We are a home-appliance brand that sells online and ships by parcel. We want a low-priced robot vacuum and mop. In this class our returns are mostly for hair jams, tired batteries and transit damage.

1. Volume: 200,000 a year. Cost matters more than anything except returns.
2. It vacuums hard floors and short rugs, and wipes hard floors with a damp cloth. Suction is 2,500 Pa.
3. It passes under furniture with 85 mm of clearance, and turns on the spot in a 350 mm gap. Soft bristles may bend.
4. It drives at 0.25 m/s or more, and crosses rug edges 5 mm high without the mop.
5. It runs 1.7 hours per charge at an average draw of 20 W.
6. It carries 0.3 kg of dust and water: at least 0.15 litre of dust and 0.12 litre of water. The water lasts one full run, and nothing drips when it is parked.
7. It charges within 6 hours from our 19 V, 0.6 A adapter (5.5 x 2.1 mm plug) or our dock. The dock's two sprung contacts touch the underside 77 mm apart, 45 mm behind the robot's front.
8. It never drives forward down a stair. It notices furniture at a touch of 5 N or less.
9. Mass, empty, is at most 2.3 kg.
10. It survives parcel handling, and a 100 N push on its top.
11. The battery must ship inside the product under the parcel rules for packs below 100 Wh.
12. Customers clear hair and change brushes, filter, cloth and battery at home, with one screwdriver at most.
13. The maker is a plastics moulder with a hand assembly line: powered screwdrivers and ultrasonic welders, no robots. Side-moving tool parts only where nothing simpler works.

The designer's answer:

**What the brief turns into**

- Weight: I budget 2.0 kg empty. With 0.3 kg of load that is 2.3 x 9.81 = 22.6 N.
- Drag: I allow 5 N, of which rolling on a rug takes about 0.1 x 22.6 = 2.3 N.
- Energy: 20 W x 1.7 h = 34 Wh.
- Top push: 100 N may land over one wheel, which then carries about 111 N with its share of the weight.
- Parcel drop: I assume a 50 g shock inside the carton.

**Decisions**

1. **No roller brush.** A driven roller lifts more from rugs, but it has two more bearings for hair to wind into, and hair jams drive the returns. Two side brushes feed a fixed slot of 71 x 12.5 mm instead. Each turns on a 68 mm radius, 92 mm off centre, so it reaches 10 mm past the body's widest point and 11.5 mm inside the slot's end. A TPE lip behind the slot stops what the air misses. The price is weaker cleaning of rugs.

2. **A round body.** The robot turns about its axle line, 6.5 mm behind the centre. Its 150 mm front radius therefore sweeps 2 x 156.5 = 313 mm. A square front of the same size would sweep 434 mm and jam in the 350 mm gap.

3. **The tyre sets the height.** A 65 mm tyre, with its hood, the shell and the cover, gives 74 mm. The same stack over a 76 mm tyre would use the whole 85 mm. Everything else stays below that height: battery and fan ahead of the axle, board in front, dust and water behind.

4. **Three gear stages that are also the suspension arm.**
   - A 12 V motor at 5,400 rpm drives through 61.3:1. The wheel turns at 88 rpm, which is 0.30 m/s.
   - Two stages would need 7.8:1 each. At module 0.7 that is a 94-tooth gear, 66 mm across, wider than the tyre.
   - Force: 0.003 N m x 61.3 x 0.6 efficiency / 0.0325 m = 3.4 N per wheel, 6.8 N for both, against 5 N.
   - At a 0.25 N m peak the last mesh carries 0.25 / 0.0161 = 15.5 N. On a 4 mm face that is about 18 MPa at the tooth root.
   - Acetal and PA6 alternate along this train.

5. **Wheels that follow the floor.** The gearbox swings about the motor's axis, 49 mm from the axle, and drops 21.5 mm. The spring pulls 7.5 N on a 30 mm lever, so the tyre is pushed down with 7.5 x 30 / 49 = 4.6 N. The robot's weight holds the arm on its upper stop, and a switch reports a hanging wheel.

6. **Top loads go to the wheels.** Ribs under the top shell stand 0.3 mm above the wheel hoods, whose own ribs stop the arm on both sides of the axle. With 111 N on one wheel, the steel axle's 4 mm hexagon bends over 6 mm: about 100 MPa, or 110 MPa if a push at the rim puts all 122.6 N on it. Even soft C10 steel yields only at about 180 MPa. A 50 g drop onto both wheels puts 2.0 x 9.81 x 50 / 2 = 490 N on each, about 440 MPa, and the axle stays bent. So the carton needs inserts that carry the chassis by its flat underside and leave wheels and caster free. They must be 40 mm thick: a hanging wheel reaches 10 + 21.5 = 31.5 mm below that underside, and the inserts can give 40 - 10 = 30 mm before the wheels are pushed onto their stops.

7. **The fan stays in the body, after the filter.** A fan in the bin would be rinsed with it, and would need 2 A through the drawer's contacts. Air runs from slot to duct, flap, dust chamber, mesh, pleated filter, flat duct, fan and side vents. The 52 mm impeller at 22,000 rpm has a tip speed of 60 m/s, so density x speed² = 4,300 Pa; 2,500 Pa asks for 0.58 of that.

8. **One drawer for dust and water.** Two containers would lose about 0.02 litre to double walls and need a second latch. The drawer holds 0.2 litre of dust and 0.16 litre of water. A gravity wick would drip on the dock, so a small pump with an anti-drip valve meters the water over the 2.16 h that a new pack runs: 160 ml / 130 min = 1.2 ml a minute. The pump sits in a drained dry corner.

9. **A mop that clips under the tail.** Two ears snap over the rim. The pad is pressed 1.5 mm into the floor.

10. **Seeing edges and feeling furniture.** Three infrared sensors look down at the rim. The side ones lie 31 mm ahead of the axle, which leaves 0.10 s at 0.3 m/s. The bumper floats on two sprung arms: 2.2 N x 10 / 24 = 0.9 N each, 1.8 N together before friction. After about 1.3 mm of travel an arm breaks a light beam.

11. **A four-cell pack behind two screws.** 14.4 V x 3.0 Ah = 43.2 Wh, which with a fifth lost still gives 43.2 x 0.8 / 20 = 1.73 h. Cheaper 2.6 Ah cells of the same size hold 37.4 Wh, and would miss 1.7 hours once they had lost 9%. Two by two, the pack is 37 x 37 x 68 mm and fits beside the fan. Its folded lead is 135 mm long, so the pack can lie outside the bay while the customer plugs it in.

**How each family is made**

- Housings, ducts, tank: ABS, injection moulded. At 200,000 a year the tools pay, and ABS welds ultrasonically. Main walls are 1.8 to 2 mm, the bumper's up to 2.4 mm and the tank's rear wall 3.1 mm, with 0.6° of draft on most of them. Slides remain for side openings, hooks and pin holes, as at the bumper, top cover and tank.
- Gearboxes (but for the brush drives' ABS lids), caster body, wheel hubs, bumper arms: moulded acetal, for sliding and snapping.
- Gears: moulded acetal and PA6.
- Windows and start button: moulded PC.
- Tyres: TPE moulded onto keyed hubs.
- Flap, tank plug, fan mounts: pressed silicone.
- Seals, felt, mop cloth, hook tape: die-cut.
- Wheel axles and caster stem: cold-headed steel. Axle bushes: sintered bronze.
- Charging pads: stamped, nickel-plated brass, 21 x 12 mm.
- Bought: motors, fan, pump, battery, switches, filter, pins, clips and 78 screws.

**Wiring**

The main board lies flat between the brush motors, with sockets round its edges and underneath. The wheel looms have slack at the arms. The bumper's loom is 115 mm long and lies in a loop, so the bumper is plugged in before it is hung on. Sprung contacts feed the pump, so the drawer has no plug.

**Assembly order**

1. Build the wheel and brush gearboxes.
2. Fit charging pads, caster and cliff sensors to the chassis.
3. Screw on lip and surround, then the inlet duct.
4. Fit brush drives, fan and fan duct.
5. Lay in the wheel modules, screw down their hoods, hook on the springs.
6. Fit bumper arms and springs. The main board then traps them.
7. Plug in the looms, stand the switch panel in its slot, and screw on the top shell from below.
8. Plug in and hang the bumper, screw on its strip, snap on the top cover.
9. Fit battery, door and side brushes.
10. Weld and leak-test the drawer, fit pump and filters, and slide it home.

**Service**

Side brushes pull off a square peg, the caster roller pulls out of its notches, and the filter lifts by tabs. The battery needs one screwdriver.

**Check against the brief**

| Need | Verdict |
|---|---|
| 2,500 Pa | Met by the fan's rating; at the slot, to be tested |
| Cleaning of floors and rugs | To be tested |
| 85 mm clearance | Met, 74 mm |
| 350 mm gap | Met, 313 mm |
| 0.25 m/s | Met, 0.30 m/s |
| 5 mm rug edge | Hard parts that don't roll clear it, the lowest being the inlet surround's screw heads at 6.2 mm; climbing to be tested |
| 1.7 h at 20 W | Met when new, 43.2 / 20 = 2.16 h; aged packs to be tested |
| Dust and water | Met, 0.2 and 0.16 litre against 0.15 and 0.12 |
| Water for a full run, no drip | To be tested |
| Charge in 6 h | 3.0 / 0.6 = 5.0 h plus the taper; to be tested |
| Dock and adapter | Met: pads 2 x 38.5 = 77 mm apart and 150 - 105 = 45 mm behind the front, jack 5.5 x 2.1 mm |
| Stairs | To be tested |
| 5 N touch | 1.8 N from the springs; friction and side hits to be tested |
| 2.3 kg | Not shown: 2.0 kg is a budget, and the parts' masses have to be added up |
| Parcel, 100 N push | Axle holds the push, but not a drop that lands on the wheels, which the carton's inserts must prevent; inserts and the rest to be tested |
| Below 100 Wh | Met, 43.2 Wh; the pack's transport papers come from its supplier |
| Home service | Met for brushes, caster, filter, cloth and battery; not for hair on the wheel axles: a wheel needs 9.7 mm to slide off and has 2.4 mm, so a way to reach it has to be drawn |
| Few slides, hand line | Met; seven mouldings need slides |
| Cost, 200,000 a year | Not costed; 78 screws are a lot of labour, so cost and the line's output have to be worked out before release |

**Weak spots**

- With everything running the robot draws 3.1 A, so full suction lasts about 58 minutes. The 1.7 hours at 20 W need less suction, and the buyer has to say whether that will do.
- The pack misses 1.7 hours once it has lost 21% of its capacity, to be checked on aged packs; how many charges it must last is a question to the buyer. Its 3.0 Ah cells are dearer than 2.6 Ah ones, and leave 1 hour of the 6 for the charger's taper.
- Outside its carton, a hard drop onto the wheels bends their axles. The inserts are packaging, and aren't in the model.
- No sensor looks down at the rear, so the robot may reverse only over floor it has just crossed.
- At full speed the bumper reaches its stop before the robot can brake. The infrared sensors must slow it first.
- A full drawer moves the balance toward the axle. Two rollers, 5 mm off the floor, catch the tail. The load left on the caster is still to be worked out.
- The mop carrier covers the drawer's latch and comes off first.
- One mesh in each brush drive is acetal on acetal, because the same gear is used twice. If it wears in a life test, one of the two needs another plastic.

design.py (build123d, millimetres) builds the pieces and their assembly, and ends with product, the parts list, where each made piece names the folder of its shop programs. Its other words: bodies: what moves as one, the first standing still; joins: how the copies of a body hold; joints: a tree, each at 0 in the pose drawn; stops: copies that meet at the end of a range; couples: gears, screws, belts and cables; followers: pushed along until they touch; rolls: how it runs on the floor; springs: their two ends; cables: drawn only; order: each copy with the way it comes from, and how far; show: about six seconds of the product at work; along: threaded on before the wire is fixed; beside: lies by the product; yearly: how many are made in a year; spec: the ratings, loads, sizes and flows of such a product; drives: what moves each axis; tools: tool points with their payload. Part 1 of 4:

FILE: design.py
"""Robot vacuum and mop. It stands on its wheels and drives toward -y; +x is its left side."""
import functools
import math

from build123d import *


# Mouldings and screws
WALL, THIN, RIB = 2, 1.8, 1.3
DRAFT, ROUND_DRAFT, SHUT_DRAFT, TALL_SHUT_DRAFT = 0.6, 1.2, 3, 2.2  # on walls; on bosses and hubs; where steel shuts on steel
BIG, MID, SMALL = 2.9, 2.6, 2.2  # thread-forming screws
PILOT = {BIG: 2.3, MID: 2.05, SMALL: 1.75}
CLEAR = {BIG: 3.4, MID: 3.1, SMALL: 2.7}
BOSS = {BIG: 6.4, MID: 5.8, SMALL: 4.8}
PIN, PIN_PRESS, PIN_RUN, KNURL = 2, 1.98, 2.2, (2.1, 3)  # pins, the holes for them, and a knurl's crest and length
NECK = 0.15  # each lip of a notch that an axle snaps into
BEAD = (0.5, 0.6, 0.3)  # energy director of a tight ultrasonic seam: distance from the room that it seals, width, height

# Body
BODY_R, REAR_R, FRONT_R = 150, 149.5, 142
HEIGHT, UNDER = 74, 10  # heights
FLAT_R, REAR_FLAT_R, LEDGE_R = 121, 119, 133.5
LEDGE_Z, REAR_EDGE_Z, WAIST_Z, FRONT_RIM_Z, SEAM_Z, ROOF_Z = 18, 19, 20, 24, 30, 70
STEP_AT, STEP_ANGLE = (126, 5), 15  # where the rear rim ends behind the bumper
RAMP_Y, RAMP_ANGLE = -85, 3
CASE_SCREWS = [(64, -106.5), (77, -19), (135.5, 15.5), (103, 83.5)]
CASE_WELL_D, CASE_SEAT_Z = 8.6, 44
CASE_CUP = (0.15, 1, 2.5)  # centres a boss of the top shell: play, flare, depth
LABEL = (-10, 54, -58.5, -18.5)
COVER_R, EDGE_R = 135.5, 4  # top cover and top edge
COVER_PEGS = [(-70, -60), (95, 60)]
COVER_HOOKS = [(-18, -131, -90), (18, -131, -90), (131, -12, 0), (-131, -12, 180), (96, 90, 90), (-96, 90, 90)]  # x, y and the way that the barb points
COVER_HOOK, COVER_BARB, CATCH_Z = (1.3, 8), 0.5, 65.5
SHELL_RIBS, APRON_R, APRON_Z, APRON_ANGLES = ((48, 66), (-28, -8, 12, 32)), 140.6, 46, (23, 66)
BUTTON_AT, BUTTON_D, BUTTON_PEG, BUTTON_ARM = (0, -92), 22, 19, (14.5, 2.4, 120)
SIDE_ANGLE, VENTS, VENT_PITCH, VENT_TOP = 22, 9, 2.2, 50  # vents on the left, switch panel on the right
PANEL_W, PANEL_H, PANEL_R = 46, 22, 143
ROCKER_AT, JACK_AT = -8, 13  # along the panel

# Suction inlet and air ducts
SLOT = (-35.5, 35.5, -2, 10.5)
FUNNEL_Y, FUNNEL_HALF, FUNNEL_Z = -15.5, 49.5, 14
SURROUND_END, SURROUND_END_R, SURROUND_REAR, SURROUND_Z = (53, -4.5), 11, 23.5, 7.2
SURROUND_SCREWS = [(-53, 4.8), (-31.5, 18), (0, 18), (31.5, 18), (53, 4.8)]
LIP_END, LIP_BEND, LIP_T, LIP_Z = (58, -6.5), (40.5, 11), 1, 1
DUCT_Z, DUCT_TOP, DUCT_HALF, DUCT_END = 22, 40.5, 34, 58
DUCT_SCREWS = [(42, 4), (42, 46)]
FAN_AT, FAN_R, FAN_Z, FAN_TOP, FAN_EYE = (24, -46), 31, 17, 49, 26
FAN_EAR_R, FAN_EAR_ANGLE, FAN_EAR_Z, FAN_OUTLET, FAN_SHOULDER = 38, -20, 30, (3, 31, 32), (4.5, 4.5)
TRAY_Z, TRAY_TOP, TRAY_HALF, TRAY_SCREWS = 52, 63.5, 42, [(-22, 20), (32, 20)]
INLET_SEAL_T, OUTLET_SEAL_T, SEAL_WEB = 4, 3.2, 4  # foam, squeezed by about a quarter when the play of latch and rails is taken up

# Battery, charging pads, cliff sensors
DOOR = (-63, -14, -92.5, -17)
DOOR_SCREWS, DOOR_TABS = [(-18.7, -80), (-18.7, -29)], (-44, -27)
BATTERY, BATTERY_AT = (37, 68, 37), (-41.5, -55, 13.3)  # 2 x 2 cells of size 18650
BATTERY_BAY, BATTERY_ROOF, BATTERY_PAD = (-60.7, -22.3, -90, -20), 50.3, (18, 44, 2)
PLUG_BAY, PLUG_AT, PLUG_SIZE, LEAD_AT = (-30, -15.4, -76, -41), (-19.2, -47.3), (5.6, 10, 15), (-19.5, -74, 34)  # the pack's lead and plug lie beside it
PAD_AT, PAD_SIZE, PAD_LAND, PAD_Z = (38.5, -105), (21, 12), (28, 18.5), 12
PAD_T, PAD_BEND, PAD_TAB, PAD_FOLD = 0.3, 0.3, 5, 2.5
CLIFF_R, CLIFF_ANGLE, CLIFF_SIZE, CLIFF_LAND, SEPTUM = 136.5, 79.5, (25, 7.4), (28, 9.6), 1.1
FRONT_NOTCH = (22, -135.5, 4.2)  # beside the front window: x, y, width
CLIFF_SCREW, CLIFF_SEAT, CLIFF_TOP, CLIFF_BOARD, PANE_T = 16.5, 25, 26, (39, 7, 1), 1.2

# Caster
CASTER_Y, CASTER_WELL_R, CASTER_R, TRAIL = -107, 23, 21.5, 8
ROLLER_R, ROLLER_W, ROLLER_AXLE, ROLLER_CROWN = 12, 20, (3, 30), 2
ROLLER_CORE_R, MARKS, MARK_W, MARK_FROM = 8.8, 3, 4.4, 2  # white marks on each half of the roller, which its sensor counts
CASTER_Z, CASTER_WAIST, CASTER_TOP, CASTER_ROOF, STEM_D = 8, 17, 27, 28.5, 4
STEM_Z, STEM_SEAT, STEM_TOP, CASTER_EYE, CASTER_EYE_Z = 25, 32, 42, 14, 37
AXLE_TONGUE = (1.2, 1.1, 15)  # springs aside for each end of the roller's axle: thickness, slit round it, height of its root

# Wheel modules. In the arm's frame x points to the rear, y up and z outboard from the motor's face.
WHEEL_X, AXLE_Y, WHEEL_R, TYRE_W, TYRE_BARS = 97, 6.5, 32.5, 18, 32
HUB_R, HUB_RIBS, HUB_KEYS, HUB_KEY = 28, 6, 16, (1.4, 6, 3)  # keys for the tyre: height, length, width
OPENING = [(85.5, -37), (109, -37), (109, -31.5), (125, -31.5), (125, 28.5), (109, 28.5), (109, 44.5), (85.5, 44.5)]
WELL = [(85.2, -58.5), (122, -58.5), (125.3, -52), (125.3, 28.8), (109.3, 28.8), (109.3, 44.8), (85.2, 44.8)]
ARM, DROP, FIRST_GEAR_ANGLE = 49, 26, 36  # pivot to axle, swing in degrees
PIVOT_Y, GEARBOX_X, GEARBOX_W = AXLE_Y - ARM, 106.7, 14
WHEEL_STAGES = [(0.5, 12, 48), (0.6, 12, 48), (0.7, 12, 46)]  # module, pinion, wheel: 61.3 to 1
SHIFT, BACKLASH = 0.3, 0.16  # in modules
PLANE_A, PLANE_B, FACE, CASE_RIM, PIN_SEAT, PIN_L = 2.6, 7, 4, 12.3, 0.8, 12
SLEEVE_R, SLEEVE_L, TRUNNION_R, PEG_R, PEG_AT = 14, 25, 4, 3, 24
THRUST_R, THRUST_RING, ARM_PLAY, CRADLE_RIBS = 15.5, (6, 0.6), 0.3, (-4.4, 0, 4.4)  # thrust faces at both ends of the pivot
STOP_RIBS, STOP_RIB = (40, 55), 2.4  # the arm bears on these, ahead of the axle and behind it
GEAR_BORE, MOTOR_BOSS = 2.1, 6.2
HORN, HORN_R = (-7, 30), 3.5
GEARBOX_SCREWS = [(39.5, -17.3), (47, 20.3), (-10.3, -3.7), HORN]
AXLE_D, AXLE_HEX, AXLE_COLLAR, AXLE_FLANGE, AXLE_ENDS, AXLE_STEP = 4.94, 4, 6, (7.2, 0.8), (-13.4, 16), -3.7
AXLE_GROOVE, AXLE_TIP, HUB_DISH_R = (3.2, -11.75, 0.65), (3.9, -10.8), 11.3  # for a DIN 6799 clip
BUSH = (5, 8, 5)  # bore, outside, length
CARRIER_TOP, CARRIER_EAR, CARRIER_SCREWS = 58.8, 2.8, [(79.5, -4), (79.5, 36), (116, 35.5)]
ANCHOR, SPRING_D, SPRING_WIRE = (115, 24), 6.5, 0.7
SWITCH_SIZE, SWITCH_XY, SWITCH_HOLES = (12.8, 6.5, 5.8), (103, -30.4), (6.5, 4.5)
SWITCH_HINGE, SWITCH_LEVER, SWITCH_SWING = (-5.4, -0.8), 12, 18
MOTOR_HOLES, WHEEL_MOTOR, BRUSH_MOTOR, SHAFT_FLAT = 17, (24.4, 31, 3), (32, 19.5, 2.5), 0.7  # sizes 370 and 500: diameter, length, thread

# Side brushes
BRUSH_AT, BRUSH_R, BRUSH_ANGLE, BRUSH_HUB_R, SLEEVE_END, SLEEVE_GROOVE = (92, -81), 68, 8.5, 11, 22, (14.5, 16.2)
BRUSH_Z, BRUSH_TOP, BRUSH_SOCKET, TUFT_Z, TUFT_DROOP, PEG, PEG_RIDGE = 6.5, 16, 13, 14, 13, 5, 0.25  # heights
PEG_TONGUE = (1.1, 2, 1)  # two walls of the brush's socket spring over the peg's ridges: thickness, width, slit at each side
DISH_R, DISH_FLAT_R, DISH_Z = 35, 18, 17
BRUSH_STAGE, BRUSH_GEAR_ANGLES = (0.5, 12, 40), (215, 155)  # three times: 37 to 1
BRUSH_FLOOR, BRUSH_PLANES, BRUSH_FACE, BRUSH_LID, BRUSH_SHAFT = 20.2, (29.2, 25.8, 22.4), 3, 34, 8
BRUSH_PINION_Z, BRUSH_PIN_L = 29.6, 14
BRUSH_SCREWS = [(-25, 14.3), (16, 14.3), (-6, -23)]

# Bumper
BUMPER_IN, BUMPER_Z, BUMPER_END, BUMPER_TRAVEL = 147.6, 17.8, 2.5, 4
STRIP_IN, STRIP_Z, STRIP_SCREW_R, STRIP_SCREW_ANGLES = 139.5, 14.8, 144, (28.3, 56, 88.4)
LUG_TOP, FLANGE_R, FLANGE_Z, LEDGE_TOP_R = 24, 140.5, 72.2, 143
TAB_POST, TAB_POST_D, TAB_W, TAB_Z = (40, -118), 5, 11, 69.8
WINDOW_HALF, WINDOW_Z, WINDOW_H, STRIP_BOARD, STRIP_BOARD_Y, STRIP_BOARD_SCREW = 100, 55, 16, (68, 12, 1), -137, 21
PAIR_X, PAIR_Y, DOCK_EYE_X, STRIP_SOCKET_X, HOOD_T = 29.8, 2.9, 6.6, -10.5, 1.3  # infrared pairs, dock receivers and their hood
LEVER_AT, LEVER_Z, LEVER_T, LEVER_TIP_R, LEVER_TIP_ANGLE = (27, -124), 38, 4, 3, 22.5
LEVER_TAIL, LEVER_HOOK, LEVER_ANCHOR, LEVER_SPRING_D, LEVER_SPRING_WIRE, EYE_AT = 21, 10, (52, -114), 4, 0.4, (23.7, -103)  # 3 degrees of swing break the beam
LEVER_POST_D, LEVER_SPRING_Z = 2.6, LEVER_Z + LEVER_T + 2.5  # the posts that the spring hooks round, and its height on them

# Rear module
BAY_HALF, BAY_Y, BAY_CORNER, BAY_TOP, BAY_GAP = 86.7, 59.4, 113.5, 55.8, 0.7
TANK_TOP, DECK_Z, FASCIA_Z, RAIL_HALF, MODULE_TRAVEL = 56, 58, 69.5, 88.7, 95
DUST_X, DUST_REAR, DRY_REAR, PARTITION, MESH_Z, FILTER_H = (-51, 78), 106.5, 103, 1.6, 47.5, 8
MESH_CUP, FILTER_TAB = (39, 17, 7), (16, 6.5)  # grips
HATCH, HATCH_T, HATCH_SCREWS = (-83.3, -53.4, 62.5, 102.4), 1.6, [(-58, 67), (-78.7, 98)]  # over the pump
MODULE_PLAY, CONTACT_STROKE = 0.5, (-0.8, 1.2)  # how far the module can be pushed past home; the spring pins' travel from there
INLET_WINDOW, FLAP_PEGS, FLAP_PEG_Z = (33, 25, 38), (-22, 0, 22), 43.8  # half width, sill, lintel
DRIP_HALF, DRIP_FRONT, DRIP_SIDE, DRIP_REAR, DRIP_Z, DRIP_AT = 61, 83.5, 102, 113.5, 14, (27.5, 93.5)
BAND_HALF, BAND_SIDE, BAND_REAR, GRIP_RADII = 64.6, 106, 120, (141, 143.3, 145.6)
TANK_LABEL, TANK_MARK, BAND_SLOT = (4, 56, 72.5, 77.5), (76.5, 66.5), ((17, 116), (37, 113))
RUNNER_AT, RUNNER_R, RUNNER_W, RUNNER_POCKET, RUNNER_PIN = (73, 84.5, 12.5), 7.5, 15, (16, 17.5), 20
LATCH_WELL = [(-17.5, 126), (17.5, 126), (35, 148), (-35, 148)]
LATCH_PIVOT, LATCH_SWING, LATCH_W, HOOK_Y, HOOK_Z, LATCH_ARM_Z, LATCH_SPRING_Y = (143.5, 63), 5.6, 8, 122.5, 71.4, 65.2, 125
HOOK_RAKE = 22  # the hook's face is square to the line to the pivot, so a pull on the module can't open it
KEEPER_Y = HOOK_Y + 0.05  # the edge of the top shell that the hook bears on
STEM_Y, STEM_FOOT = (131, 135), 17  # latch stem
LID_HINGE, LID_TOP, LID_SWING, LID_ARM, LUG_W = (112.5, 62), 67, 95, (39.6, 46), 3.5
LID_SEAL, FILTER_RIM = (2.2, 1.6, 1), (3, 1.2)  # foam: width, thickness free and fitted; width as fitted and squeeze
PUMP_PORTS, NIPPLES, INTAKE_AT = [(-5, -1), (-5, 7)], [(-56.5, 89), (-56.5, 98.5)], (-8, 109.7)  # delivery and suction
SIEVE = [(INTAKE_AT[0] + 2.5 * k, INTAKE_AT[1]) for k in range(5)]
PORT_TOP, PORT_D, HOSE, HOSE_BEND = 13, 3, (2.5, 4), 7
FILL_AT, FILL_D, PUMP_AT, PUMP_SCREW, CONTACT_X = (63, 120), 14, (-73, 84, 31), (-61.5, 77), -68

# Mop, in the robot's frame as fitted
MOP_HALF, MOP_FRONT, MOP_T, MOP_LIES = 124.7, 41, 5.5, (121.7, 151.5)
BINDING_T, BINDING_W = 0.5, 3
MOP_EAR, MOP_LOBE, MOP_ARC, MOP_NOTCH = (130.5, 83), (39.5, 150), 150, 68
EAR_HALF, BARB_Z = 10, 25.5
PLATE_FRONT, PLATE_Z, EAR_ANGLE = MOP_FRONT + 1.5, 5, 38
TAIL_AT, TAIL_R, TAIL_W, HOOK_TAPE = (144, 6.2), 4, 6, (58, 14, 1)
TAPE_AT = [(30.5, 50.5, 0), (90, 50.5, 0), (97, 97, -45), (33, 124, 0)]  # x, y and angle on each side: the whole leading edge, wing and lobe

# Boards
BOARD_Z, BOARD_T = 57, 1.6
LEVER_TOP = BOARD_Z - 0.3  # the board keeps the bumper arms on their pivots, and their springs on their posts
BOARD_HALF, BOARD_FRONT, BOARD_REAR, BOARD_CORNER, BOARD_TAB = 57, -129, -70, 12, (-41.3, -10.3, -63)  # the tab carries the two heavy sockets
BOARD_OUTLINE = [(-BOARD_HALF, BOARD_REAR), (-BOARD_HALF, BOARD_FRONT + BOARD_CORNER), (BOARD_CORNER - BOARD_HALF, BOARD_FRONT), (BOARD_HALF - BOARD_CORNER, BOARD_FRONT),
                 (BOARD_HALF, BOARD_FRONT + BOARD_CORNER), (BOARD_HALF, BOARD_REAR), (BOARD_TAB[1] + 1, BOARD_REAR), (BOARD_TAB[1], BOARD_REAR + 1), BOARD_TAB[1:], BOARD_TAB[::2],
                 (BOARD_TAB[0], BOARD_REAR + 1), (BOARD_TAB[0] - 1, BOARD_REAR)]
BOARD_SCREWS = [(-38.5, -105), (38.5, -105), (-44, -84), (44, -84)]
REAR_SOCKETS = {"pump": (-46.5, BOARD_REAR), "power": (-32.4, BOARD_TAB[2]), "battery": (-17.3, BOARD_TAB[2]), "fan": (-3.4, BOARD_REAR), "caster": (8.4, BOARD_REAR)}
SIDE_SOCKETS = {"wheel": -79, "brush": -89, "cliff": -97.6}  # y along both sides
UNDER_SOCKETS = {"bumper": (-7, -124), "cliff": (10, -124), "pads": (0, -118)}
POWER_AT, POWER_SIZE, POWER_SCREW = (-109, 61, 22), (34, 22, 1.6), 13.5
POWER_SOCKETS, SENSOR_SOCKET, SENSOR_EYE = {"main": (5.4, 0), "switch": (-4.6, 5.6), "jack": (-3.6, -7.2)}, 8.6, 3.2


# Sketches
def polar(r, angle, at=(0, 0)):
    return at[0] + r * math.cos(math.radians(angle)), at[1] + r * math.sin(math.radians(angle))


def bearing(a, b):
    return math.degrees(math.atan2(b[1] - a[1], b[0] - a[0]))


def slope(run, angle):
    return run * math.tan(math.radians(angle))


def twins(*points):
    return [(side * x, *rest) for x, *rest in points for side in (1, -1)]


def disc(r, *points):
    with BuildSketch() as s:
        with Locations(*points or [(0, 0)]):
            Circle(r)
    return s.sketch


def rect(x0, x1, y0, y1, r=0):
    with BuildSketch() as s:
        with Locations(((x0 + x1) / 2, (y0 + y1) / 2)):
            RectangleRounded(abs(x1 - x0), abs(y1 - y0), r) if r else Rectangle(abs(x1 - x0), abs(y1 - y0))
    return s.sketch


def oblong(size, at=(0, 0), r=0):
    return rect(at[0] - size[0] / 2, at[0] + size[0] / 2, at[1] - size[1] / 2, at[1] + size[1] / 2, r)


def facing_up(faces):
    return Sketch([face if face.normal_at().Z > 0 else -face for face in faces])


def outline(points, r=0):
    """A polygon. A corner is rounded by its third number, or else by r."""
    with BuildSketch() as s:
        Polygon(*[p[:2] for p in points], align=None)
        for x, y, *own in points:
            if radius := own[0] if own else r:
                fillet(s.vertices().sort_by_distance((x, y))[0], radius)
    return facing_up(s.sketch.faces())


def symmetric(half, r=0):
    return outline([*half, *[(-x, *rest) for x, *rest in reversed(half) if x]], r)


def belt(*circles):
    """The outline that runs anticlockwise round circles (x, y, r); a negative radius is a hollow."""
    spans = list(zip(circles, circles[1:] + circles[:1]))
    normals = [bearing(a, b) - math.degrees(math.acos((a[2] - b[2]) / math.dist(a[:2], b[:2]))) for a, b in spans]
    with BuildSketch() as s:
        with BuildLine():
            for k, (a, b) in enumerate(spans):
                turn = (normals[k] - normals[k - 1]) % 360 - 360 * (a[2] < 0)
                ThreePointArc(*[polar(a[2], normals[k - 1] + turn * part, a) for part in (0, 0.5, 1)])
                Line(polar(a[2], normals[k], a), polar(b[2], normals[k], b))
        make_face()
    return facing_up(s.sketch.faces())


def bar(a, b, width):
    return belt((*a, width / 2), (*b, width / 2))


def grown(sketch, by):
    return facing_up([Face(face.outer_wire().offset_2d(by, kind=Kind.INTERSECTION)) for face in sketch.faces()]) if by else sketch


def both(sketch):
    return facing_up([*sketch.faces(), *sketch.mirror(Plane.YZ).faces()])


def several(sketches):
    return Sketch([face for sketch in sketches for face in sketch.faces()])


def hexagon(across_flats):
    with BuildSketch() as s:
        RegularPolygon(across_flats / 2, 6, major_radius=False)
    return s.sketch


@functools.cache
def teeth(module, count, shift):
    """Involute teeth of 20 degrees, the first on the x axis."""
    pressure, pitch_r = math.radians(20), module * count / 2
    base, root, tip = pitch_r * math.cos(pressure), pitch_r + module * (shift - 1.25), pitch_r + module * (shift + 1)
    involute = lambda angle: math.tan(angle) - angle
    thick = (math.pi / 2 + 2 * shift * math.tan(pressure) - BACKLASH / 2) / count + involute(pressure)
    half = lambda r: math.degrees(thick - involute(math.acos(min(base / r, 1))))
    radii, step = [root + (tip - root) * k / 5 for k in range(6)], 360 / count
    edges = []
    for at in (k * step for k in range(count)):
        rising, falling = [polar(r, at - half(r)) for r in radii], [polar(r, at + half(r)) for r in reversed(radii)]
        edges += [Edge.make_spline([Vector(p) for p in rising]), Edge.make_three_point_arc(rising[-1], polar(tip, at), falling[0]),
                  Edge.make_spline([Vector(p) for p in falling]), Edge.make_three_point_arc(falling[-1], polar(root, at + step / 2), polar(root, at + step - half(root)))]
    return Sketch([Face(Wire(edges))])


def profile(*points):
    """A section through (r, z). A third number is the radius of an arc to the next point; positive turns clockwise."""
    with BuildSketch() as s:
        with BuildLine():
            for a, b in zip(points, points[1:] + points[:1]):
                RadiusArc(a[:2], b[:2], a[2]) if len(a) > 2 else Line(a[:2], b[:2])
        make_face()
    return s.sketch


# Bodies and features
def drafted(sketch, z0, z1, draft=DRAFT, on=Plane.XY):
    """The sketch at z0, extruded to z1 and narrowing on the way."""
    solids = []
    for face in sketch.faces():
        solid = Solid.extrude(Pos(0, 0, z0) * face, (0, 0, z1 - z0))
        if draft:
            solid = solid.draft([f for f in solid.faces() if abs(f.normal_at().Z) < 0.01], Plane((0, 0, z0), z_dir=(0, 0, z1 - z0)), draft)
        solids.append(on * solid)
    return Part(solids)


def waisted(sketch, z0, z, z1, draft=DRAFT, on=Plane.XY):
    """Drafted both ways from the parting at z."""
    return drafted(sketch, z, z0, draft, on) + drafted(sketch, z, z1, draft, on)


def turned(*points, at=(0, 0, 0), start=0, angle=360):
    return Pos(at) * Rot(0, 0, start) * Solid.revolve(Plane.XZ * profile(*points).face(), angle, Axis.Z)


def rod(d, a, b):
    return Solid.make_cylinder(d / 2, math.dist(a, b), Plane(origin=a, z_dir=Vector(b) - Vector(a)))


def pair(*solids):
    return [*solids, *[solid.mirror(Plane.YZ) for solid in solids]]


ACROSS = Plane.YZ  # sketches in (y, z), extruded along x
ALONG = Plane((0, 0, 0), (-1, 0, 0), (0, 1, 0))  # sketches in (-x, z), extruded along y


def pad(sketch, z0, z1, draft=DRAFT, on=Plane.XY):
    add(drafted(sketch, z0, z1, draft, on))


def cut(*solids):
    add(list(solids), mode=Mode.SUBTRACT)


def pocket(sketch, z0, z1, draft=DRAFT, on=Plane.XY):
    cut(drafted(sketch, z0, z1, draft, on))


def posts(points, d, root, top, draft=ROUND_DRAFT):
    """Round posts, d across at the top."""
    return drafted(disc(d / 2, *points), top, root, -draft)


def bosses(points, d, root, top):
    add(posts(points, d, root, top))


def holes(points, d, z0, z1):
    pocket(disc(d / 2, *points), z0, z1, 0)


def pilot_holes(points, screw, mouth, floor):
    """For thread-forming screws, with a lead-in."""
    r, lead, taper = PILOT[screw] / 2 + 0.03, math.copysign(0.3, floor - mouth), slope(abs(floor - mouth), 0.8)
    return Part([turned((0, mouth), (r + 0.3, mouth), (r, mouth + lead), (r - taper, floor), (0, floor), at=(x, y, 0)) for x, y in points])


def axle_notch(d, y, z, mouth, x0, x1):
    """Open below, with lips that the axle snaps past, and blind at both ends."""
    neck, low = d / 2 - NECK, z - 0.4 * d
    return drafted(disc(d / 2 + 0.02, (y, z)) + Pos(y, 0) * symmetric([(neck + slope(low - mouth, 6), mouth), (neck, low), (neck, z)]), x0, x1, 0, ACROSS)


def pilots(points, screw, mouth, floor):
    cut(pilot_holes(points, screw, mouth, floor))


def weld_bead(z, *rooms):
    """An energy director round each room, which melts into the other piece. A room is a function that gives its outline, grown by so much."""
    away, wide, high = BEAD
    bands = [room(away + wide) - room(away) for room in rooms]
    pad(sum(bands[1:], bands[0]), z, z + high, 40)


# Chassis
FLOOR = UNDER + WALL
ROOT = UNDER - 1  # ribs and bosses start inside the floor, before the underside is shaped
STRIP_SCREWS = twins(*[polar(STRIP_SCREW_R, angle - 90) for angle in STRIP_SCREW_ANGLES])
CLIFFS = [Rot(0, 0, angle) * Pos(0, -CLIFF_R) for angle in (0, CLIFF_ANGLE, -CLIFF_ANGLE)]
CLIFF_SCREWS = [tuple((place * Pos(x, 0)).position)[:2] for place in CLIFFS for x in (-CLIFF_SCREW, CLIFF_SCREW)]
CASTER_AT = (0, CASTER_Y)
CASTER_EYE_SCREWS = twins((CLIFF_SCREW, CASTER_Y + CASTER_EYE))
BRUSH_POSTS = twins(*[(BRUSH_AT[0] + x, BRUSH_AT[1] + y) for x, y in BRUSH_SCREWS])
FAN_EARS = [polar(FAN_EAR_R, FAN_EAR_ANGLE + turn) for turn in (0, 180)]
FAN_POSTS = [(FAN_AT[0] + x, FAN_AT[1] + y) for x, y in FAN_EARS]
FAN_SEAT = FAN_EAR_Z + 1 - FAN_SHOULDER[1] / 2
POWER_SCREWS = [(POWER_AT[0] + x, POWER_AT[1]) for x in (-POWER_SCREW, POWER_SCREW)]
PAD_SLOT = PAD_SIZE[0] / 2 - PAD_T / 2
PEG_LOW = polar(PEG_AT, -DROP, (PIVOT_Y, WHEEL_R))
LOOM_POSTS = twins((70, 14), (70, 30))


def rear_zone():
    x, y = STEP_AT
    return symmetric([(x - 12, y - slope(12, STEP_ANGLE)), (160, y + slope(160 - x, STEP_ANGLE)), (160, 160)])


def bay():
    return symmetric([(BAY_HALF, BAY_Y, 4.5), (BAY_HALF, BAY_CORNER), (BAY_HALF + 15, BAY_CORNER + 10), (BAY_HALF + 15, 170)])


def ramp(up=0):
    return drafted(outline([(RAMP_Y, 0), (RAMP_Y, UNDER + up), (-160, UNDER + up + slope(160 + RAMP_Y, RAMP_ANGLE)), (-160, 0)]), -160, 160, 0, ACROSS)


def dishes(up=0):
    """The hollows that the brushes turn in."""
    run, rise = DISH_R - DISH_FLAT_R, DISH_Z - UNDER
    r = (run ** 2 + rise ** 2) / (2 * rise)
    return [turned((0, DISH_Z - r), (0, DISH_Z + up), (DISH_FLAT_R, DISH_Z + up, r + up), (DISH_FLAT_R + r + up, DISH_Z - r), at=(x, y, 0), start=90) for x, y in twins(BRUSH_AT)]


def funnel(up=0):
    """The ramp that leads dust up to the slot."""
    side = outline([(FUNNEL_Y - up, 0), (FUNNEL_Y - up, UNDER + up), (SLOT[2] - up / 2, FUNNEL_Z + up), (SLOT[2] + 1, FUNNEL_Z + up), (SLOT[2] + 1, 0)])
    plan = symmetric([(FUNNEL_HALF + up, FUNNEL_Y - 4), (FUNNEL_HALF + up, FUNNEL_Y + 2), (SLOT[1] + 4 + up, SLOT[2] + up / 4), (SLOT[1] - 2.5, SLOT[2] + up / 4), (SLOT[1] - 2.5, SLOT[2] + 1.5)])
    return drafted(side, -60, 60, 0, ACROSS) & drafted(plan, UNDER - 3, DUCT_Z, 1)


def rear_chamfer(up=0):
    rise = (REAR_EDGE_Z - UNDER) / (REAR_R - REAR_FLAT_R)
    return turned((0, 0), (0, UNDER + up), (REAR_FLAT_R, UNDER + up), (160, UNDER + up + rise * (160 - REAR_FLAT_R)), (160, 0), angle=180)


def door_outline(gap=0):
    return rect(DOOR[0] + gap, DOOR[1] - gap, DOOR[2] + gap, DOOR[3] - gap, 3) - disc(CASTER_WELL_R + 1.2 + gap, CASTER_AT)


def battery_bay(by=0):
    return grown(rect(*BATTERY_BAY, 3), by) + grown(rect(*PLUG_BAY, 2), by)


def door_layer(up, swing=0):
    """All that lies under the underside, raised by up, near the battery door. swing: more room over the dish."""
    return Part().fuse(drafted(rect(-70, -5, -100, -10), 0, UNDER + up, 0), ramp(up), dishes(up + swing)[1])


def wheel_openings():
    return pair(drafted(outline(OPENING, 1.5), UNDER - 0.5, WAIST_Z - 2, SHUT_DRAFT))


def tab_slots():
    return [drafted(rect(DOOR[0] - 0.2, BATTERY_BAY[0] + 1, y - 4.9, y + 4.9), UNDER, FLOOR + 2.6, SHUT_DRAFT) for y in DOOR_TABS]


def lug_notches():
    """The rim gives way to the bumper's lugs. Those at its ends swing in and back when a knock on the flank turns it about the far post."""
    lugs = [disc(6.5, (x - math.copysign(1.4, x), y + BUMPER_TRAVEL - 0.2) if abs(x) > 140 else (x, y + BUMPER_TRAVEL / 2)) for x, y in STRIP_SCREWS]
    x, y, wide = FRONT_NOTCH
    return [drafted(notch, LEDGE_Z - 1, FRONT_RIM_Z + 1, -1) for notch in (*lugs, both(bar((x, y), (x, y - 10), wide)))]


def at_panel(r0, r1, *spans):
    """Rectangles on both sides of the switch panel's middle, from r0 to r1 out."""
    return several(Rot(0, 0, 180 - SIDE_ANGLE) * rect(r0, r1, side * a, side * b) for a, b in spans for side in (1, -1))


def cradle(x0):
    """Ribs on the well's outer wall that carry the trunnion."""
    return several(rect(x0, WELL[2][0] + 1, PIVOT_Y + y - 0.8, PIVOT_Y + y + 0.8) for y in CRADLE_RIBS)


def case_cups():
    (play, flare, deep), r, z = CASE_CUP, BOSS[BIG] / 2, CASE_SEAT_Z + WALL
    return [turned((0, z), (r + play, z), (r + play + flare, z + deep), (0, z + deep), at=(x, y, 0)) for x, y in twins(*CASE_SCREWS)]


def saddles():
    """Seats for the motor sleeve and the trunnion of the left swing arm."""
    return [rod(2 * SLEEVE_R + 0.1, (82, PIVOT_Y, WHEEL_R), (87, PIVOT_Y, WHEEL_R)), rod(2 * TRUNNION_R + 0.3, (121, PIVOT_Y, WHEEL_R), (128, PIVOT_Y, WHEEL_R))]


CHASSIS_BOSSES = [  # places, screw, top, depth of the pilot hole
    (twins(*CARRIER_SCREWS), BIG, WHEEL_R, 11), (BRUSH_POSTS, BIG, BRUSH_LID - THIN, 9), (FAN_POSTS, BIG, FAN_SEAT, 10),
    (twins(*DUCT_SCREWS), MID, DUCT_Z, 9), (POWER_SCREWS, SMALL, POWER_AT[2], 6), (BOARD_SCREWS[3:], SMALL, BOARD_Z, 8)]


def make_chassis():
    zone = waisted(rear_zone(), 0, WAIST_Z, SEAM_Z + 5)
    with BuildPart() as chassis:
        # Front tray and rear bowl
        add(turned((0, 5), (FRONT_R, 5), (FRONT_R, WAIST_Z), (FRONT_R - 0.1, FRONT_RIM_Z), (0, FRONT_RIM_Z), start=90))
        add(turned((0, 5), (REAR_R, 5), (REAR_R, WAIST_Z), (REAR_R - 0.1, SEAM_Z), (0, SEAM_Z), start=-5, angle=190) & zone)
        front_room = turned((0, FLOOR), (FLAT_R - 0.6, FLOOR), (LEDGE_R - 0.6, LEDGE_Z + WALL), (FRONT_R - WALL, LEDGE_Z + WALL), (FRONT_R - WALL + 0.2, 35), (0, 35), start=90)
        cut(front_room - [ramp(WALL), *dishes(WALL), funnel(WALL)])
        cut(drafted(grown(rear_zone(), -WALL) & disc(REAR_R - WALL), SEAM_Z + 1, UNDER) - rear_chamfer(WALL))
        pocket(several(place * rect(-21, 21, -8, 3) for place in CLIFFS), LEDGE_Z + WALL, FRONT_RIM_Z + 1, -1)

        # Module bay, wheel wells, battery bay, caster well, and the chimney over the slot
        pad(grown(bay(), 2.7) & disc(REAR_R - 2.6), ROOT, BAY_TOP)
        pad(grown(bay(), 2.4) & disc(REAR_R - 1) - disc(135), ROOT, SEAM_Z)
        pad(both(grown(outline(WELL), WALL) - outline(WELL)), ROOT, WHEEL_R, 0.55)
        pad(battery_bay(THIN), ROOT, BATTERY_ROOF + THIN)
        add(drafted(grown(rect(*DOOR, 3), 1.7), ROOT, DISH_Z + 5) & door_layer(2 * WALL, 2))
        add(turned((0, ROOT), (CASTER_WELL_R + WALL, ROOT), (CASTER_WELL_R + THIN - 0.1, CASTER_ROOF + WALL), (7.4, CASTER_ROOF + WALL), (7.3, STEM_SEAT + WALL),
                   (4.3, STEM_SEAT + WALL), (4.2, STEM_TOP), (0, STEM_TOP), at=(*CASTER_AT, 0)))
        add([drafted(grown(rect(*SLOT, 2), THIN), ROOT, DUCT_Z), drafted(both(grown(oblong(PAD_LAND, PAD_AT, 2), 1.5)), ROOT, PAD_Z + WALL + 1),
             drafted(both(rect(46.5, 84, 25, 26.5) + rect(57, 58.5, -12, BAY_Y - 1.5) + rect(57.5, 84, 43, 44.5) + rect(57.5, 84, 5, 6.5)), ROOT, DUCT_Z)])

        # Underside: flat, chamfers, ledge, ramp, dishes and funnel; the bosses stand first
        add([*[posts(at, BOSS[screw] - 0.4, ROOT, top) for at, screw, top, _ in CHASSIS_BOSSES],
             posts(twins(*CASE_SCREWS), CASE_WELL_D + 2.6, ROOT, CASE_SEAT_Z + WALL + CASE_CUP[2], DRAFT), posts(DOOR_SCREWS, BOSS[BIG], ROOT, DUCT_Z), posts(SURROUND_SCREWS, BOSS[MID], ROOT, LEDGE_Z + 0.5),
             posts(CASTER_EYE_SCREWS, BOSS[SMALL], CASTER_ROOF + 1, CASTER_EYE_Z), posts(CLIFF_SCREWS, BOSS[SMALL], LEDGE_Z + 1, CLIFF_SEAT), posts(BOARD_SCREWS[:2], 6, ROOT, BOARD_Z),
             posts(BOARD_SCREWS[2:3], BOSS[SMALL], BATTERY_ROOF + 1, BOARD_Z), posts(LOOM_POSTS, 3, ROOT, 34), posts(twins(LEVER_AT), 3.5, ROOT, BOARD_Z - 0.2, DRAFT),
             posts(twins(LEVER_ANCHOR), LEVER_POST_D, ROOT, LEVER_TOP, DRAFT), drafted(both(several(oblong((5, 4.6), (WELL[0][0] - 2.7, y)) for _, y in (*CARRIER_SCREWS[:2], CASE_SCREWS[1]))), ROOT, WHEEL_R - 0.5, 1),
             drafted(both(oblong((6, 4), (CASE_SCREWS[2][0] + 1.5, CASE_SCREWS[2][1] - 4.5)) + oblong((4, 4), (CARRIER_SCREWS[2][0], CARRIER_SCREWS[2][1] - 4)) + oblong((4, 4), (CARRIER_SCREWS[2][0] - 4, CARRIER_SCREWS[2][1]))), ROOT, SEAM_Z - 0.5, 1)])
        add([drafted(both(oblong((7, RIB), at) + oblong((RIB, 7), at)), top, ROOT, -0.55) for at, top in ((LEVER_AT, LEVER_Z - 0.2), (LEVER_ANCHOR, LEVER_Z + LEVER_T + 0.3))])
        pad(several(oblong((9, RIB), at) + oblong((RIB, 9), at) for at in FAN_POSTS), FAN_SEAT, ROOT, -0.55)
        # Cradles for the trunnions, the light baffle of the caster's sensor, and a slot that the switch panel stands in
        edge, back = PANEL_W / 2 + 3.25, PANEL_R - 0.25
        add([drafted(both(cradle(GEARBOX_X + GEARBOX_W + THRUST_RING[1] + ARM_PLAY)), WHEEL_R, ROOT, -0.55),
             drafted(oblong((SEPTUM, 8), (0, CASTER_Y + CASTER_EYE)), CASTER_EYE_Z - 0.1, CASTER_ROOF + 1, -0.55),
             drafted(at_panel(back - 1.5, back, (edge - 4, edge + 1.4)) + at_panel(back - 1, PANEL_R + 1, (edge, edge + 1.4)) + at_panel(back - 5, back - 1, (edge - 2.6, edge - 1.2)), PANEL_Z + 1, ROOT, -0.55),
             drafted((at_panel(PANEL_R + 0.5, REAR_R, (edge + 0.1, edge + 1.3)) + at_panel(PANEL_R + THIN + 0.15, REAR_R, (13, 14.5))) & disc(REAR_R - 1), SEAM_Z - 0.1, ROOT, -0.55)])
        cut(drafted(rect(-160, 160, -160, 160), UNDER, 0, 0), turned((FLAT_R, 0), (FLAT_R, UNDER), (LEDGE_R, LEDGE_Z), (155, LEDGE_Z), (155, 0), start=172, angle=196) - zone)
        cut(rear_chamfer(), ramp(), *dishes(), funnel(), *lug_notches())
        pad(disc(BRUSH_HUB_R + 2.5, *twins(BRUSH_AT)) - disc(BRUSH_HUB_R + 1, *twins(BRUSH_AT)), DISH_Z + 1.5, DISH_Z - 2)

        # Openings from below: bay, wheels, slot, door seat, label, screw wells, brush shafts, cliff windows, lands for the charging pads
        cut(waisted(bay(), 0, WAIST_Z, BAY_TOP + 1, -DRAFT), *wheel_openings(), drafted(rect(*SLOT, 2), ROOT, DUCT_Z + 1),
            drafted(door_outline(), ROOT, DISH_Z + 3) & door_layer(WALL, 2), drafted(rect(*LABEL, 2.5), UNDER, UNDER + 0.3, 0),
            drafted(disc(CASE_WELL_D / 2, *twins(*CASE_SCREWS)), ROOT, CASE_SEAT_Z), drafted(disc(BRUSH_SHAFT / 2 + 2, *twins(BRUSH_AT)), DISH_Z - 1, DISH_Z + 3, 0),
            drafted(several(place * oblong(CLIFF_SIZE, r=1.2) for place in CLIFFS), LEDGE_Z - 2, LEDGE_Z + 3, 0.55), drafted(both(oblong(PAD_LAND, PAD_AT, 2)), ROOT, PAD_Z),
            drafted(several(place * oblong(CLIFF_LAND, (0, -0.7), 2) for place in CLIFFS), LEDGE_Z - 2, LEDGE_Z + 0.3, 0))
        cut(drafted(battery_bay(), ROOT, BATTERY_ROOF), *tab_slots(), drafted(several(rect(DOOR[0] - 3, DOOR[0] + 0.3, y - 4.4, y + 4.4) for y in DOOR_TABS), FLOOR, FLOOR + 2.6, 0),
            drafted(disc(2.2, *BOARD_SCREWS[:2]), PAD_Z, BOARD_Z - 9, 1),
            turned((0, ROOT), (CASTER_WELL_R + 0.1, ROOT), (CASTER_WELL_R - 0.2, CASTER_ROOF), (5.5, CASTER_ROOF), (5.4, STEM_SEAT), (STEM_D / 2 + 0.5, STEM_SEAT),
                   (STEM_D / 2 + 0.1, STEM_SEAT + 0.4), (STEM_D / 2 + 0.1, STEM_TOP), (0, STEM_TOP), at=(*CASTER_AT, 0)))

        # Saddles and stop for the swing arms; notches for ducts, contacts and mop ears; ways for the battery's lead, the caster's sensor and the pads' tabs
        cut(*pair(*saddles()), drafted(both(rect(124, 128, PEG_LOW[0] - PEG_R - 0.8, PIVOT_Y + PEG_AT + PEG_R + 0.8)), WHEEL_R + 1, PEG_LOW[1] - PEG_R),
            drafted(rect(-TRAY_HALF - 5, TRAY_HALF + 5, BAY_Y - 4, BAY_Y + 1), BAY_TOP + 1, WAIST_Z + 0.3), drafted(oblong((14.2, 6), (CONTACT_X, BAY_Y - 1)), BAY_TOP - 6, BAY_TOP + 1, -DRAFT),
            drafted(both(Rot(0, 0, EAR_ANGLE) * rect(REAR_R - 1.2, REAR_R + 1, -6, 6)), BARB_Z, SEAM_Z + 1, 1),
            drafted(oblong([size + 0.2 for size in PLUG_SIZE[:2]], PLUG_AT), BATTERY_ROOF - 1, BATTERY_ROOF + 3, 0), drafted(both(oblong((7.3, 6), (4.35, CASTER_Y + CASTER_EYE), 1)), CASTER_ROOF - 1, CASTER_ROOF + 3, 0),
            drafted(both(several(oblong((1.2, PAD_TAB + 0.4), (PAD_AT[0] + side * PAD_SLOT, PAD_AT[1])) for side in (1, -1))), PAD_Z, PAD_Z + WALL + 1, 0))

        # Screw holes
        cut(*[pilot_holes(at, screw, top, top - deep) for at, screw, top, deep in CHASSIS_BOSSES], drafted(disc(CLEAR[BIG] / 2, *twins(*CASE_SCREWS)), CASE_SEAT_Z, CASE_SEAT_Z + WALL + 1, 0), *case_cups(),
            pilot_holes(DOOR_SCREWS, BIG, FLOOR, DUCT_Z), pilot_holes(SURROUND_SCREWS, MID, UNDER, LEDGE_Z - 0.8), pilot_holes(CLIFF_SCREWS, SMALL, CLIFF_SEAT, CLIFF_SEAT - 5.4),
            pilot_holes(CASTER_EYE_SCREWS, SMALL, CASTER_EYE_Z, CASTER_EYE_Z - 6.5), pilot_holes(BOARD_SCREWS[:3], SMALL, BOARD_Z, BOARD_Z - 5.6))
    return chassis.part


def door_tabs():
    return several(rect(DOOR[0] - 1.8, DOOR[0] + 2.6, y - 4, y + 4, 0.6) for y in DOOR_TABS)


def tab_reliefs():
    return drafted(several(rect(DOOR[0] - 3, DOOR[0] + 0.55, y - 4.3, y + 4.3) for y in DOOR_TABS), UNDER, FLOOR, SHUT_DRAFT)


def make_battery_door():
    with BuildPart() as door:
        add(drafted(door_outline(0.3), UNDER, DISH_Z + 2, 1) & door_layer(WALL))
        cut(ramp(), dishes()[1], tab_reliefs())
        pad(door_tabs(), FLOOR, FLOOR + THIN, 0)
        holes(DOOR_SCREWS, 6.2, UNDER, UNDER + 0.8)
        holes(DOOR_SCREWS, CLEAR[BIG], UNDER, FLOOR)
    return door.part


def make_battery_pad():
    """Presses the pack against the bay's roof."""
    with BuildPart() as foam:
        pad(oblong(BATTERY_PAD[:2], r=2), 0, BATTERY_PAD[2], 0)
    return foam.part


def lip_band(front, back):
    """A band along the scraper's line, from front ahead of it to back behind it."""
    turn = bearing(LIP_BEND, LIP_END)
    side = lambda by: [(LIP_BEND[0] + slope(by, -turn / 2), LIP_BEND[1] + by), polar(by, turn + 90, LIP_END)]
    half = [*side(-front), *reversed(side(back))]
    return symmetric(half)


def make_inlet_surround():
    x, y = SURROUND_END
    corner = (LIP_BEND[0] - 1, SURROUND_REAR - 9, 9)
    throat = symmetric([(FUNNEL_HALF, FUNNEL_Y - 2), (FUNNEL_HALF, FUNNEL_Y + 2), (SLOT[1] + 4, SLOT[2], 2), (SLOT[1] + 1, SLOT[2] + 0.5), (SLOT[1] + 1, LIP_BEND[1])])
    with BuildPart() as surround:
        pad(belt((x, y, SURROUND_END_R), corner, (-corner[0], *corner[1:]), (-x, y, SURROUND_END_R)), UNDER, SURROUND_Z, 0)
        chamfer(surround.faces().sort_by(Axis.Z)[0].edges(), 1.3)
        pocket(throat + grown(lip_band(0, LIP_T), 0.1), SURROUND_Z, UNDER, 0)
        pocket(grown(lip_band(0, LIP_T + 2.3), 0.1), UNDER, UNDER - 0.8, 0)  # seat of the lip's flange
        holes(SURROUND_SCREWS, 5.3, SURROUND_Z, SURROUND_Z + 1.2)
        holes(SURROUND_SCREWS, CLEAR[MID], SURROUND_Z, UNDER)
    return surround.part


def make_scraper_lip():
    with BuildPart() as lip:
        pad(lip_band(0, LIP_T + 2.3), UNDER, UNDER - 0.9, 0)
        pad(lip_band(0, LIP_T), UNDER - 0.9, LIP_Z, 0.55)
    return lip.part


def make_charging_pad(folded=True):
    """A plate with a tab at each end, which is folded over inside the chassis."""
    half, top, r = PAD_SIZE[0] / 2, WALL + 1, PAD_BEND + PAD_T
    neck = math.pi / 2 * (PAD_BEND + PAD_T / 2) + PAD_FOLD - PAD_BEND
    ends = [(half, top, PAD_BEND), (half + PAD_FOLD, top), (half + PAD_FOLD, top + PAD_T), (half - PAD_T, top + PAD_T, r)] if folded else [(x, top - PAD_BEND + neck) for x in (half, half - PAD_T)]
    with BuildPart() as plate:
        pad(oblong((PAD_SIZE[0] - 2 * r, PAD_SIZE[1]), r=1.2), -PAD_T, 0, 0)
        pad(symmetric([(half, -PAD_T, r), *ends, (half - PAD_T, 0, PAD_BEND)]), -PAD_TAB / 2, PAD_TAB / 2, 0, ALONG)
    return plate.part


CLIFF_BODY = (CLIFF_SIZE[0] - 0.4, CLIFF_SIZE[1] - 0.4)
PANE = ((CLIFF_BODY[0] - SEPTUM) / 2 - 0.1, CLIFF_BODY[1] - 0.1)
PANE_X = (SEPTUM + PANE[0]) / 2 + 0.05


def make_cliff_sensor_holder():
    """Opaque. Lamp and receiver each have a cell, and the wall between them runs out between the two panes."""
    long, wide = CLIFF_BODY
    with BuildPart() as holder:
        pad(oblong(CLIFF_BODY, r=1.1), CLIFF_SEAT, LEDGE_Z + PANE_T)
        pad(oblong((SEPTUM, PANE[1] - 0.1)), LEDGE_Z + PANE_T, LEDGE_Z, 0)
        pad(oblong(CLIFF_BOARD[:2], r=2), CLIFF_SEAT, CLIFF_TOP, 0)
        pocket(both(rect(SEPTUM - 0.1, long / 2 - 1.1, 1.1 - wide / 2, wide / 2 - 1.1, 0.5)), CLIFF_TOP, LEDGE_Z + PANE_T)
        holes(twins((CLIFF_SCREW, 0)), CLEAR[SMALL], CLIFF_SEAT, CLIFF_TOP)
    return holder.part


def make_cliff_window():
    """The pane of one cell, with a spigot that finds it."""
    with BuildPart() as window:
        pad(oblong(PANE, r=1), 0, PANE_T, 0)
        pad(oblong((PANE[0] - 2.4, PANE[1] - 2.4), r=0.5), PANE_T, PANE_T + 0.6, 20)
    return window.part


# Top shell, cover, button and switch panel
PLATE_TOP = ROOF_Z + WALL
PANEL_Z = SEAM_Z + PANEL_H / 2
PANEL = Rot(0, 0, 180 - SIDE_ANGLE) * Location(Plane((PANEL_R, 0, PANEL_Z), (0, 1, 0), (1, 0, 0)))
BUTTON_PEGS = twins((BUTTON_PEG, BUTTON_AT[1]))
HOOK_PLACES = [Pos(x, y) * Rot(0, 0, way) for x, y, way in COVER_HOOKS]  # x = 0 is a hook's outer face


def hook_slots():
    thick, wide = COVER_HOOK
    return several(place * rect(-thick - 1.2, 0.1, -wide / 2 - 0.5, wide / 2 + 0.5) for place in HOOK_PLACES)


def skirt_zone():
    return drafted(rear_zone(), SEAM_Z - 1, HEIGHT + 1, -TALL_SHUT_DRAFT)

def skirt_cuts():
    """The bay's mouth, the vents and the notch for the switch panel."""
    vents = several(Rot(0, 0, SIDE_ANGLE + (k - VENTS // 2) * VENT_PITCH) * rect(REAR_R - 4, REAR_R + 2, -1.6, 1.6) for k in range(VENTS))
    notch = Rot(0, 0, 180 - SIDE_ANGLE) * rect(PANEL_R + 1, REAR_R + 2, -PANEL_W / 2 - 1.1, PANEL_W / 2 + 1.1)
    mouth = grown(bay(), 1.25) & rect(-110, 110, BAY_CORNER + 1, 160)
    return [drafted(vents, SEAM_Z - 1, VENT_TOP, TALL_SHUT_DRAFT), drafted(notch, SEAM_Z - 1, SEAM_Z + PANEL_H + 0.1, TALL_SHUT_DRAFT), drafted(mouth, SEAM_Z - 1, ROOF_Z, TALL_SHUT_DRAFT)]


def tab_pocket(by=0):
    return both(rect(TAB_POST[0] - TAB_W / 2 - 1.2 - by, TAB_POST[0] + TAB_W / 2 + 1.2 + by, -150, TAB_POST[1] + BUMPER_TRAVEL + 6.5 + by, 2))


def make_top_shell():
    foot, crown = REAR_R - 0.1, REAR_R - 0.5
    plate = disc(LEDGE_TOP_R) - both(rect(STRIP_IN, 160, -30, 20))
    with BuildPart() as shell:
        add(turned((0, SEAM_Z), (foot, SEAM_Z), (crown, HEIGHT - EDGE_R, -EDGE_R), (crown - EDGE_R, HEIGHT), (COVER_R + 0.6, HEIGHT), (COVER_R + 0.6, PLATE_TOP), (0, PLATE_TOP),
                   start=-5, angle=190) & skirt_zone())
        inner = turned((0, SEAM_Z), (foot - 1.7, SEAM_Z), (crown - 2.1, ROOF_Z, -WALL), (crown - 2.1 - WALL, PLATE_TOP), (COVER_R + 2.3, PLATE_TOP), (COVER_R + 2.2, ROOF_Z), (0, ROOF_Z), start=-5, angle=190)
        cut(inner - pair(drafted(outline([(FRONT_R - 1, -20), (160, -20), (160, 15.8), (FRONT_R - 1, 10.7)]), HEIGHT, SEAM_Z - 1)))
        pad(plate & rect(-160, 160, -160, 14), ROOF_Z, PLATE_TOP, 0)
        cut(*skirt_cuts())
        # Pockets and posts for the bumper's tabs
        pad(tab_pocket(THIN) & disc(LEDGE_TOP_R - 0.5), ROOF_Z + 0.5, TAB_Z - 0.2 - THIN, 0)
        pocket(tab_pocket(), PLATE_TOP, TAB_Z - 0.2, 0)
        pad(disc(TAB_POST_D / 2, *twins(TAB_POST)), TAB_Z - 0.5, PLATE_TOP, 0)
        # Case bosses, guides for the rear module, ribs
        bosses(twins(*CASE_SCREWS), BOSS[BIG], PLATE_TOP, CASE_SEAT_Z + WALL)
        pad(both(rect(RAIL_HALF + 0.15, RAIL_HALF + 1.9, BAY_Y - 2, BAY_CORNER - 2)), PLATE_TOP, TANK_TOP)
        pad(both(rect(BAY_HALF - 3, BAY_HALF - 1.5, BAY_Y + 2, BAY_CORNER - 2)), PLATE_TOP, DECK_Z + 0.3)
        pad(both(rect(TRAY_HALF + 6, RAIL_HALF + 1, BAY_Y - 2, BAY_Y - 0.4)), ROOF_Z + 0.5, BAY_TOP)
        pad(disc(12, FAN_AT) - disc(12 - RIB, FAN_AT), ROOF_Z + 0.5, TRAY_TOP + THIN)
        pad(several(rect(-80, 80, y, y + RIB) for y in SHELL_RIBS[1]) + both(several(rect(x, x + RIB, -62, BAY_Y - 5) for x in SHELL_RIBS[0])), ROOF_Z + 0.5, ROOF_Z - 4)
        apron = (disc(APRON_R + 1.7) - disc(APRON_R)) & outline([(0, 0), *[polar(180, angle - 90) for angle in APRON_ANGLES]])
        add(pair(drafted(apron, ROOF_Z + 0.5, APRON_Z)))  # stiffens the plate behind the bumper
        pad(at_panel(PANEL_R - 11, PANEL_R - 0.1, (PANEL_W / 2 + 0.6, PANEL_W / 2 + 2.4)), ROOF_Z + 2, PANEL_Z + 3)  # these back the switch panel
        lead_in = outline([(PANEL_R - 2.3, PANEL_Z + 2), (PANEL_R + 0.5, PANEL_Z + 2), (PANEL_R + 0.5, PANEL_Z + 8)])
        cut(*[drafted(lead_in, side * PANEL_W / 2, side * (PANEL_W / 2 + 3), 0, Plane.XZ).rotate(Axis.Z, 180 - SIDE_ANGLE) for side in (1, -1)])
        pad(both(rect(BAY_HALF - 10, BAY_HALF - 5, BAY_Y - 1, MODULE_Y - MODULE_PLAY)), TANK_TOP + 0.3, ROOF_Z + 0.5, -0.55)  # these stop the module
        prop = (WELL[2][0] - 2, AXLE_Y - 1.5)
        pad(both(oblong((THIN, 18), prop) + oblong((7, THIN), prop)), ROOF_Z + 0.5, CARRIER_TOP + 0.3)  # a load on the lid goes through these to the wheels' stops
        pad(several(place * rect(0.1, 0.1 + THIN, -COVER_HOOK[1] / 2 - 0.5, COVER_HOOK[1] / 2 + 0.5) for place in HOOK_PLACES), ROOF_Z + 0.5, CATCH_Z)  # catches for the cover
        pocket(hook_slots(), ROOF_Z, PLATE_TOP, 0)
        pad(disc(1.5, *BUTTON_PEGS), ROOF_Z + 0.5, ROOF_Z - 2.5, 0)
        pilots(twins(*CASE_SCREWS), BIG, CASE_SEAT_Z + WALL, ROOF_Z - 8)
        holes([BUTTON_AT], BUTTON_D + 0.6, ROOF_Z, PLATE_TOP)
        holes(COVER_PEGS, 3.3, ROOF_Z, PLATE_TOP)
        keeper = outline([(HOOK_Y - 7, ROOF_Z), (KEEPER_Y, ROOF_Z), (KEEPER_Y + slope(WALL, HOOK_RAKE), PLATE_TOP), (HOOK_Y - 7, PLATE_TOP)])
        pocket(keeper, -LATCH_W / 2 - 1.5, LATCH_W / 2 + 1.5, 0, ACROSS)  # the latch hooks in here
        runner = outline([(BAY_Y + 6, ROOF_Z + 0.5), (BAY_Y + 6.2, LID_TOP + 0.1), (DUST_REAR - 15, LID_TOP + 0.1), (DUST_REAR, ROOF_Z + 0.5)])
        add([drafted(runner, x, x + RIB, 0, ACROSS) for x in (DUST_X[0] + 20, sum(DUST_X) / 2, DUST_X[1] - 20)])  # these press the bin's lid onto its seal
    return shell.part


def make_top_cover():
    """Six hooks hold it. It is prised off at its front edge, to free the bumper's tabs."""
    (thick, wide), seat = COVER_HOOK, CATCH_Z - 0.05
    hook = outline([(-thick, PLATE_TOP), (-thick + 0.1, seat - 2.2), (-0.3, seat - 2.2), (COVER_BARB + 0.1, seat - 0.7), (COVER_BARB + 0.1, seat - 0.1), (COVER_BARB, seat), (0, seat), (0, PLATE_TOP)])
    with BuildPart() as cover:
        pad(disc(COVER_R), PLATE_TOP, HEIGHT, 0)
        chamfer(cover.edges().group_by(Axis.Z)[-1], 0.4)
        pad(disc(1.5, *COVER_PEGS), PLATE_TOP, ROOF_Z + 0.2, 0)
        add([place * (drafted(hook, -wide / 2, wide / 2, 0, Plane.XZ) & drafted(oblong((8, wide)), PLATE_TOP, seat - 3)) for place in HOOK_PLACES])
        holes([BUTTON_AT], BUTTON_D + 0.6, PLATE_TOP, HEIGHT)
    return cover.part


def make_start_button():
    """A clear key that guides the lamp's light, on two long curved arms. It stands 0.4 over the switch."""
    r, low, pegs, (arm_r, wide, sweep) = BUTTON_D / 2, ROOF_Z - 1.2, twins((BUTTON_PEG, 0)), BUTTON_ARM
    arm = (disc(arm_r + wide / 2) - disc(arm_r - wide / 2)) & outline([(0, 0), *[polar(30, sweep * k / 2) for k in range(3)]])
    arm += Rot(0, 0, sweep - 3) * rect(r - 1, arm_r, -0.8, 0.8) + rect(arm_r, BUTTON_PEG, 0, wide) + disc(3, pegs[0])
    with BuildPart() as button:
        add(turned((r, low), (r - 0.1, HEIGHT - 0.6, -0.6), (r - 0.7, HEIGHT), (0, HEIGHT), (0, HEIGHT - 1.6), (r - 1.6, HEIGHT - 1.6), (r - 1.5, low)))
        pad(several([arm, Rot(0, 0, 180) * arm]), low, ROOF_Z, 0)
        bosses([(0, 0)], 2.8, HEIGHT - 1, BOARD_Z + BOARD_T + 5.45)
        holes(pegs, 3.15, low, ROOF_Z)
    return button.part


def make_switch_panel():
    rim = Pos(0, 0, -PANEL_R) * rod(2 * (REAR_R - 0.3), (0, -20, 0), (0, 20, 0))
    with BuildPart() as panel:
        add(drafted(oblong((PANEL_W, PANEL_H), r=1), THIN, 8) & rim)
        pad(oblong((PANEL_W + 6, PANEL_H + 4), r=1), 0, THIN, 0)
        pocket(oblong((PANEL_W - 3, PANEL_H - 3), r=1), 8, THIN)
        pocket(oblong((19.2, 12.9), (ROCKER_AT, 0)), 0, THIN, 0)  # cut-out for a 21 x 15 rocker switch
        holes([(JACK_AT, 0)], 8.2, 0, THIN)  # for an M8 panel jack
    return panel.part


# Bumper
def bumper_zone():
    return symmetric([(130, BUMPER_END - 2.5), (160, BUMPER_END + 1.5), (160, -160)])


def window_opening():
    return drafted(oblong((2 * WINDOW_HALF + 0.4, WINDOW_H + 0.3), (0, WINDOW_Z)), -152, -100, -DRAFT, ALONG)
